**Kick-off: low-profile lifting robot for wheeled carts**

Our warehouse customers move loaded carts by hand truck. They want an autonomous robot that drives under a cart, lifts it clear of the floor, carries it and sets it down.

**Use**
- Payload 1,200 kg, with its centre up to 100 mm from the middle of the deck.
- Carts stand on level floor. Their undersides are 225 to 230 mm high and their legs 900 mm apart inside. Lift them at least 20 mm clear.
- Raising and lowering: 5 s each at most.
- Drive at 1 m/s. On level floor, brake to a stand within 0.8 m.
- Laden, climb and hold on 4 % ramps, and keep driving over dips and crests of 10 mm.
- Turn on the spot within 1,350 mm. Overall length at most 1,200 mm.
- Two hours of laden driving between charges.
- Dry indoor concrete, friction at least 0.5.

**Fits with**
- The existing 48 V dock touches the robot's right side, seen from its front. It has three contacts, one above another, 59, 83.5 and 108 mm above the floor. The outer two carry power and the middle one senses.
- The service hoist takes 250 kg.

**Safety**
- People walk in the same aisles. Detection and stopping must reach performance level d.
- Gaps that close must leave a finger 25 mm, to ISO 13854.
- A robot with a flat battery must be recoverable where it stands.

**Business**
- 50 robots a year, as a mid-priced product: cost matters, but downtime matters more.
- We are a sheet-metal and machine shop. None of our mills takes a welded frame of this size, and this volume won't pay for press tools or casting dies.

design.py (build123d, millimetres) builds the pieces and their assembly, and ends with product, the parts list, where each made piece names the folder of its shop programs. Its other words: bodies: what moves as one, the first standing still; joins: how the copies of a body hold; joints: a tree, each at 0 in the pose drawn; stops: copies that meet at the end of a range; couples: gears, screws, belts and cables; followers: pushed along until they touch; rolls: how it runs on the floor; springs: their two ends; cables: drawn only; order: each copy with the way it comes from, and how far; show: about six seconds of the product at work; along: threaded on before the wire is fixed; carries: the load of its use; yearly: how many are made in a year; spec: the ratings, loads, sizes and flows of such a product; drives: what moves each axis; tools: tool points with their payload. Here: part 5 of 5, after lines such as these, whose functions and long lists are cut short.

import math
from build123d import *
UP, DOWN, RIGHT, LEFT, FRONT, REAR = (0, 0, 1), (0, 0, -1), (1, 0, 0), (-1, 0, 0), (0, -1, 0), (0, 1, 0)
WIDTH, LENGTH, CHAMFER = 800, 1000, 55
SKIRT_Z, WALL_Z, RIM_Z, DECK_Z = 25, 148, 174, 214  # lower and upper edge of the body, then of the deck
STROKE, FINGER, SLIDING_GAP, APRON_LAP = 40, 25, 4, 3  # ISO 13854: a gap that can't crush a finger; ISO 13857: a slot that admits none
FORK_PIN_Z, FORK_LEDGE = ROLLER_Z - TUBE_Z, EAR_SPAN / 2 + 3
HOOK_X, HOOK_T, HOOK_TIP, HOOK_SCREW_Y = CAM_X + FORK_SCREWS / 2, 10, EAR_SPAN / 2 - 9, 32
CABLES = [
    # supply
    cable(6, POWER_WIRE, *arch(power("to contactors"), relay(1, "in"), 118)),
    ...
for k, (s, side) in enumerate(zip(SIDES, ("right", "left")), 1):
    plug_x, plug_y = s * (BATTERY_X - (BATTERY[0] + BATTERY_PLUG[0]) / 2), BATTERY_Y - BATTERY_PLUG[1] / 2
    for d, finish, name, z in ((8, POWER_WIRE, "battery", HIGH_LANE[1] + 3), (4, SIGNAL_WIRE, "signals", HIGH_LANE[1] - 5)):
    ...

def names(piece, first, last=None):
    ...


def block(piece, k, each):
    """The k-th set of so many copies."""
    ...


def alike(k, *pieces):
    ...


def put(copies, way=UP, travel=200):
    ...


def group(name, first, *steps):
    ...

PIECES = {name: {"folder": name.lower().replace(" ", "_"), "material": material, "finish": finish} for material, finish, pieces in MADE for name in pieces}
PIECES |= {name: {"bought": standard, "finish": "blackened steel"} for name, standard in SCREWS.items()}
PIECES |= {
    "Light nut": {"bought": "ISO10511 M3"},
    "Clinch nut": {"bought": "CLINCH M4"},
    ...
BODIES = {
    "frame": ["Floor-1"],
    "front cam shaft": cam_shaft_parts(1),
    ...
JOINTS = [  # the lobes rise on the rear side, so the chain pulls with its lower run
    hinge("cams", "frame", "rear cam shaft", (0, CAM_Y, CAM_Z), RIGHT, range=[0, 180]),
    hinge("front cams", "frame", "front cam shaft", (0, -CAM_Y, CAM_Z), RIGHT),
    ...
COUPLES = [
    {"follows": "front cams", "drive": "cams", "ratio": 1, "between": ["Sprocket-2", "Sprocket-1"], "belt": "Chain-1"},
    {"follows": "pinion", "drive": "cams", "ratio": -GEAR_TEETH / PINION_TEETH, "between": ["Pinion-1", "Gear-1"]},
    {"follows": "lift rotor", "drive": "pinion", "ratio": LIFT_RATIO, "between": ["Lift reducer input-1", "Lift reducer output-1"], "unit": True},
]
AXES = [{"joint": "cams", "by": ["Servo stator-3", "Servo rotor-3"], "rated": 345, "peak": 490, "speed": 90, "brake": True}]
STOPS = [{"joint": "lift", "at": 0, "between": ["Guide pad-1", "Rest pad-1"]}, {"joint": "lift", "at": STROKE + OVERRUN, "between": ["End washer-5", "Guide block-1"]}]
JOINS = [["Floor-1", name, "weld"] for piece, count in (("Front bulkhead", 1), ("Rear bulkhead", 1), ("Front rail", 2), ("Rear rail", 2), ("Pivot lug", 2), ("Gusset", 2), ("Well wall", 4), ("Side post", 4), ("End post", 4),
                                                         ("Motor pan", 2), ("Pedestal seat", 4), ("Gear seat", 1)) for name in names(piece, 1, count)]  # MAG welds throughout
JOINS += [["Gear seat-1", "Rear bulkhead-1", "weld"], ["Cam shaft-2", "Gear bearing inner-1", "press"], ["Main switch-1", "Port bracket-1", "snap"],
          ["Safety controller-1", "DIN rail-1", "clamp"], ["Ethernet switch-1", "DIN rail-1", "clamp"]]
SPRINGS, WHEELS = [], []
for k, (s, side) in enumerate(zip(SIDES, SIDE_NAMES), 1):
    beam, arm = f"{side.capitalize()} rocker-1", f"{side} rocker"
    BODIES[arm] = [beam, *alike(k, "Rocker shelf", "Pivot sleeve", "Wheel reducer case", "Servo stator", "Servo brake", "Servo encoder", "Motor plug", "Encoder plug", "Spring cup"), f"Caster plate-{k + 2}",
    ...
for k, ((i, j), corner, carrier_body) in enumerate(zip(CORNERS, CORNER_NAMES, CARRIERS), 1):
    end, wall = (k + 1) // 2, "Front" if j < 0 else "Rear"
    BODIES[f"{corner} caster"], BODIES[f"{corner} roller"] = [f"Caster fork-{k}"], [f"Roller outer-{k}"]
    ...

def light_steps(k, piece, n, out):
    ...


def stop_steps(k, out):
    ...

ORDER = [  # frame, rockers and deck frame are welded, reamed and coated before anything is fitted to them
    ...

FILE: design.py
    *[step for k in (1, 2) for step in (put(f"Proximity switch nut-{k}", LEFT, 10), put(f"Proximity switch-{k}", RIGHT, 40), put(f"Proximity switch nut-{k + 2}", RIGHT, 40))],
    put(names("Servo drive", 1, 3) + names("Contactor", 1, 4) + ["Inertial sensor-1", "Brake resistor-1"]), put(names("Unit screw", 1, 26)),
    put(names("Motor plug", 1, 2) + names("Encoder plug", 1, 2) + alike(1, "Lift motor plug", "Lift encoder plug")),
    put("Control plate-1"), put(names("Plate screw", 1, 4)), put("DIN rail-1"), put(names("Rail screw", 1, 2)),
    {"put": ["Safety controller-1"], "path": [[-50, 0, 0], [0, 0, 150]]}, {"put": ["Ethernet switch-1"], "path": [[45, 0, 0], [0, 0, 150]]},
    put("Computer-1"), put(names("Unit screw", 27, 30)), put(names("Board standoff", 1, 9)), put(["Power board-1", "Motion board-1"]), put(names("Board screw", 1, 9)),
    put("Converter-1"), put(names("Unit screw", 31, 34), FRONT, 30),
    put("Service bracket-1"), put(names("Bracket screw", 18, 19)), put(["Brake release switch-1", "Charge socket-1"], FRONT, 40), put(names("Panel nut", 1, 2), REAR, 26),
    put(names("Hood", 1, 2)), put(names("Hood screw", 1, 4), FRONT, 30), put(names("Hood screw", 5, 8), REAR, 30),
    put(names("Scanner bracket", 1, 4) + ["Camera bracket-1", "Stop bracket-1"]), put(names("Bracket screw", 1, 12)),
    *[put(alike(k, "Scanner base", "Scanner window", "Scanner plug")) for k in range(1, 5)], put(["Camera base-1", "Camera dome-1"]), put(names("Sensor screw", 1, 20)), *stop_steps(1, FRONT),
    group("port", "Charge block-1", put(names("Charge bar", 1, 3), RIGHT), put(names("Bar screw", 1, 6), LEFT), put(names("Ring terminal", 1, 3), LEFT), put(names("Terminal screw", 1, 3), LEFT),
          put("Port bracket-1", LEFT), put(names("Block screw", 1, 4), LEFT)),
    put("@port"), put(names("Bracket screw", 13, 15)), put(["Start button-1", "Main switch-1"], RIGHT, 50), put("Start button nut-1", LEFT, 32),
    *[step for k in (1, 2) for step in (group(f"tray {k}", f"Battery tray-{k}", put(block("Clinch nut", k, 4), DOWN, 20)), put(f"@tray {k}"))],
    put(names("Tray screw", 1, 8)), put(names("Battery mat", 1, 2)),
    group("front cover", "Front cover-1", *light_steps(1, "Long", 1, FRONT), *light_steps(2, "Long", 2, FRONT)),
    group("rear cover", "Rear cover-1", *light_steps(3, "Short", 1, RIGHT), *light_steps(4, "Short", 2, LEFT), *stop_steps(2, REAR),
          put("Speaker-1", FRONT, 30), put(names("Speaker screw", 1, 4), REAR, 30), put(names("Antenna", 1, 2), REAR, 30), put(names("Antenna nut", 1, 2), FRONT, 15)),
    put("@front cover"), put("@rear cover"), put("Right cover-1", RIGHT), put("Left cover-1", LEFT),
    put(names("Cover screw", 1, 8), RIGHT), put(names("Cover screw", 9, 16), LEFT), put(names("Cover screw", 17, 18), REAR), put(names("Cover screw", 19, 20), FRONT),
    group("deck frame", "Side tube-1", put(names("Cross tube", 1, 3) + names("Lift tube", 1, 2), LEFT), put("Side tube-2", LEFT), put(names("Guide pad", 1, 4), DOWN),
          put(names("End apron", 1, 2), DOWN), put(names("Side apron", 1, 2), DOWN), put(names("End flange", 1, 2)), put(names("Side flange", 1, 2)),
          put(names("Roller fork", 1, 4), DOWN), put(names("Fork screw", 1, 8)), *[put(alike(k, "Roller inner", "Roller outer"), DOWN) for k in range(1, 5)],
          put(["Roller pin-1", "Roller pin-3"], LEFT, 60), put(["Roller pin-2", "Roller pin-4"], RIGHT, 60), put(names("Pin set screw", 1, 4), FRONT, 30)),
    put("@deck frame"), put(names("End washer", 9, 12)), put(names("End screw", 9, 12)),
    {"put": names("Deck hook", 1, 4), "path": [[0, FORK_LEDGE - HOOK_TIP + 1, 0], [0, 0, 150]]}, put(names("Hook screw", 1, 4)),
    put(names("Battery", 1, 2)), put(names("Battery lid", 1, 2)), put(names("Lid screw", 1, 8)),  # they go in, and come out, with only the skin off
    put("Deck skin-1"), put(names("Deck screw", 1, 8)),
    put("Service panel-1", FRONT), put(names("Cover screw", 21, 22) + names("Panel screw", 1, 2), FRONT),
]
PAYLOAD = 1200

product = {
    "name": "Low-profile autonomous lifting robot",
    "yearly": 50,
    "pieces": PIECES,
    "bodies": BODIES,
    "joins": JOINS,
    "joints": JOINTS,
    "stops": STOPS,
    "couples": COUPLES,
    "followers": [{"joint": "lift", "between": alike(k, "Roller outer", "Cam"), "toward": -1} for k in range(1, 5)],
    "springs": SPRINGS,
    "drives": AXES,
    "rolls": {"along": list(FRONT), "wheels": WHEELS},
    "tools": [{"on": "Deck skin-1", "at": [0, 0, DECK_Z], "payload_kg": PAYLOAD}],
    "carries": [{"on": ["Deck skin-1"], "newtons": round(9.81 * PAYLOAD)}],
    "cables": CABLES,
    "order": ORDER,
    "show": [{"light": True, "seconds": 0.3}, {"move": {"roll": 400}, "seconds": 1.2}, {"move": {"cams": 180}, "seconds": 2}, {"move": {"roll": 0}, "seconds": 1.2}, {"move": {"cams": 0}, "seconds": 2}],
    "spec": {"size": [LENGTH, WIDTH, DECK_Z], "grams": 200000, "volts": 48,
             "work": [{"drive": "cams", "by": "motor", "out": "lift", "travel": STROKE, "newtons": round(9.81 * PAYLOAD), "rated": 1000 * AXES[0]["rated"]}]},
}
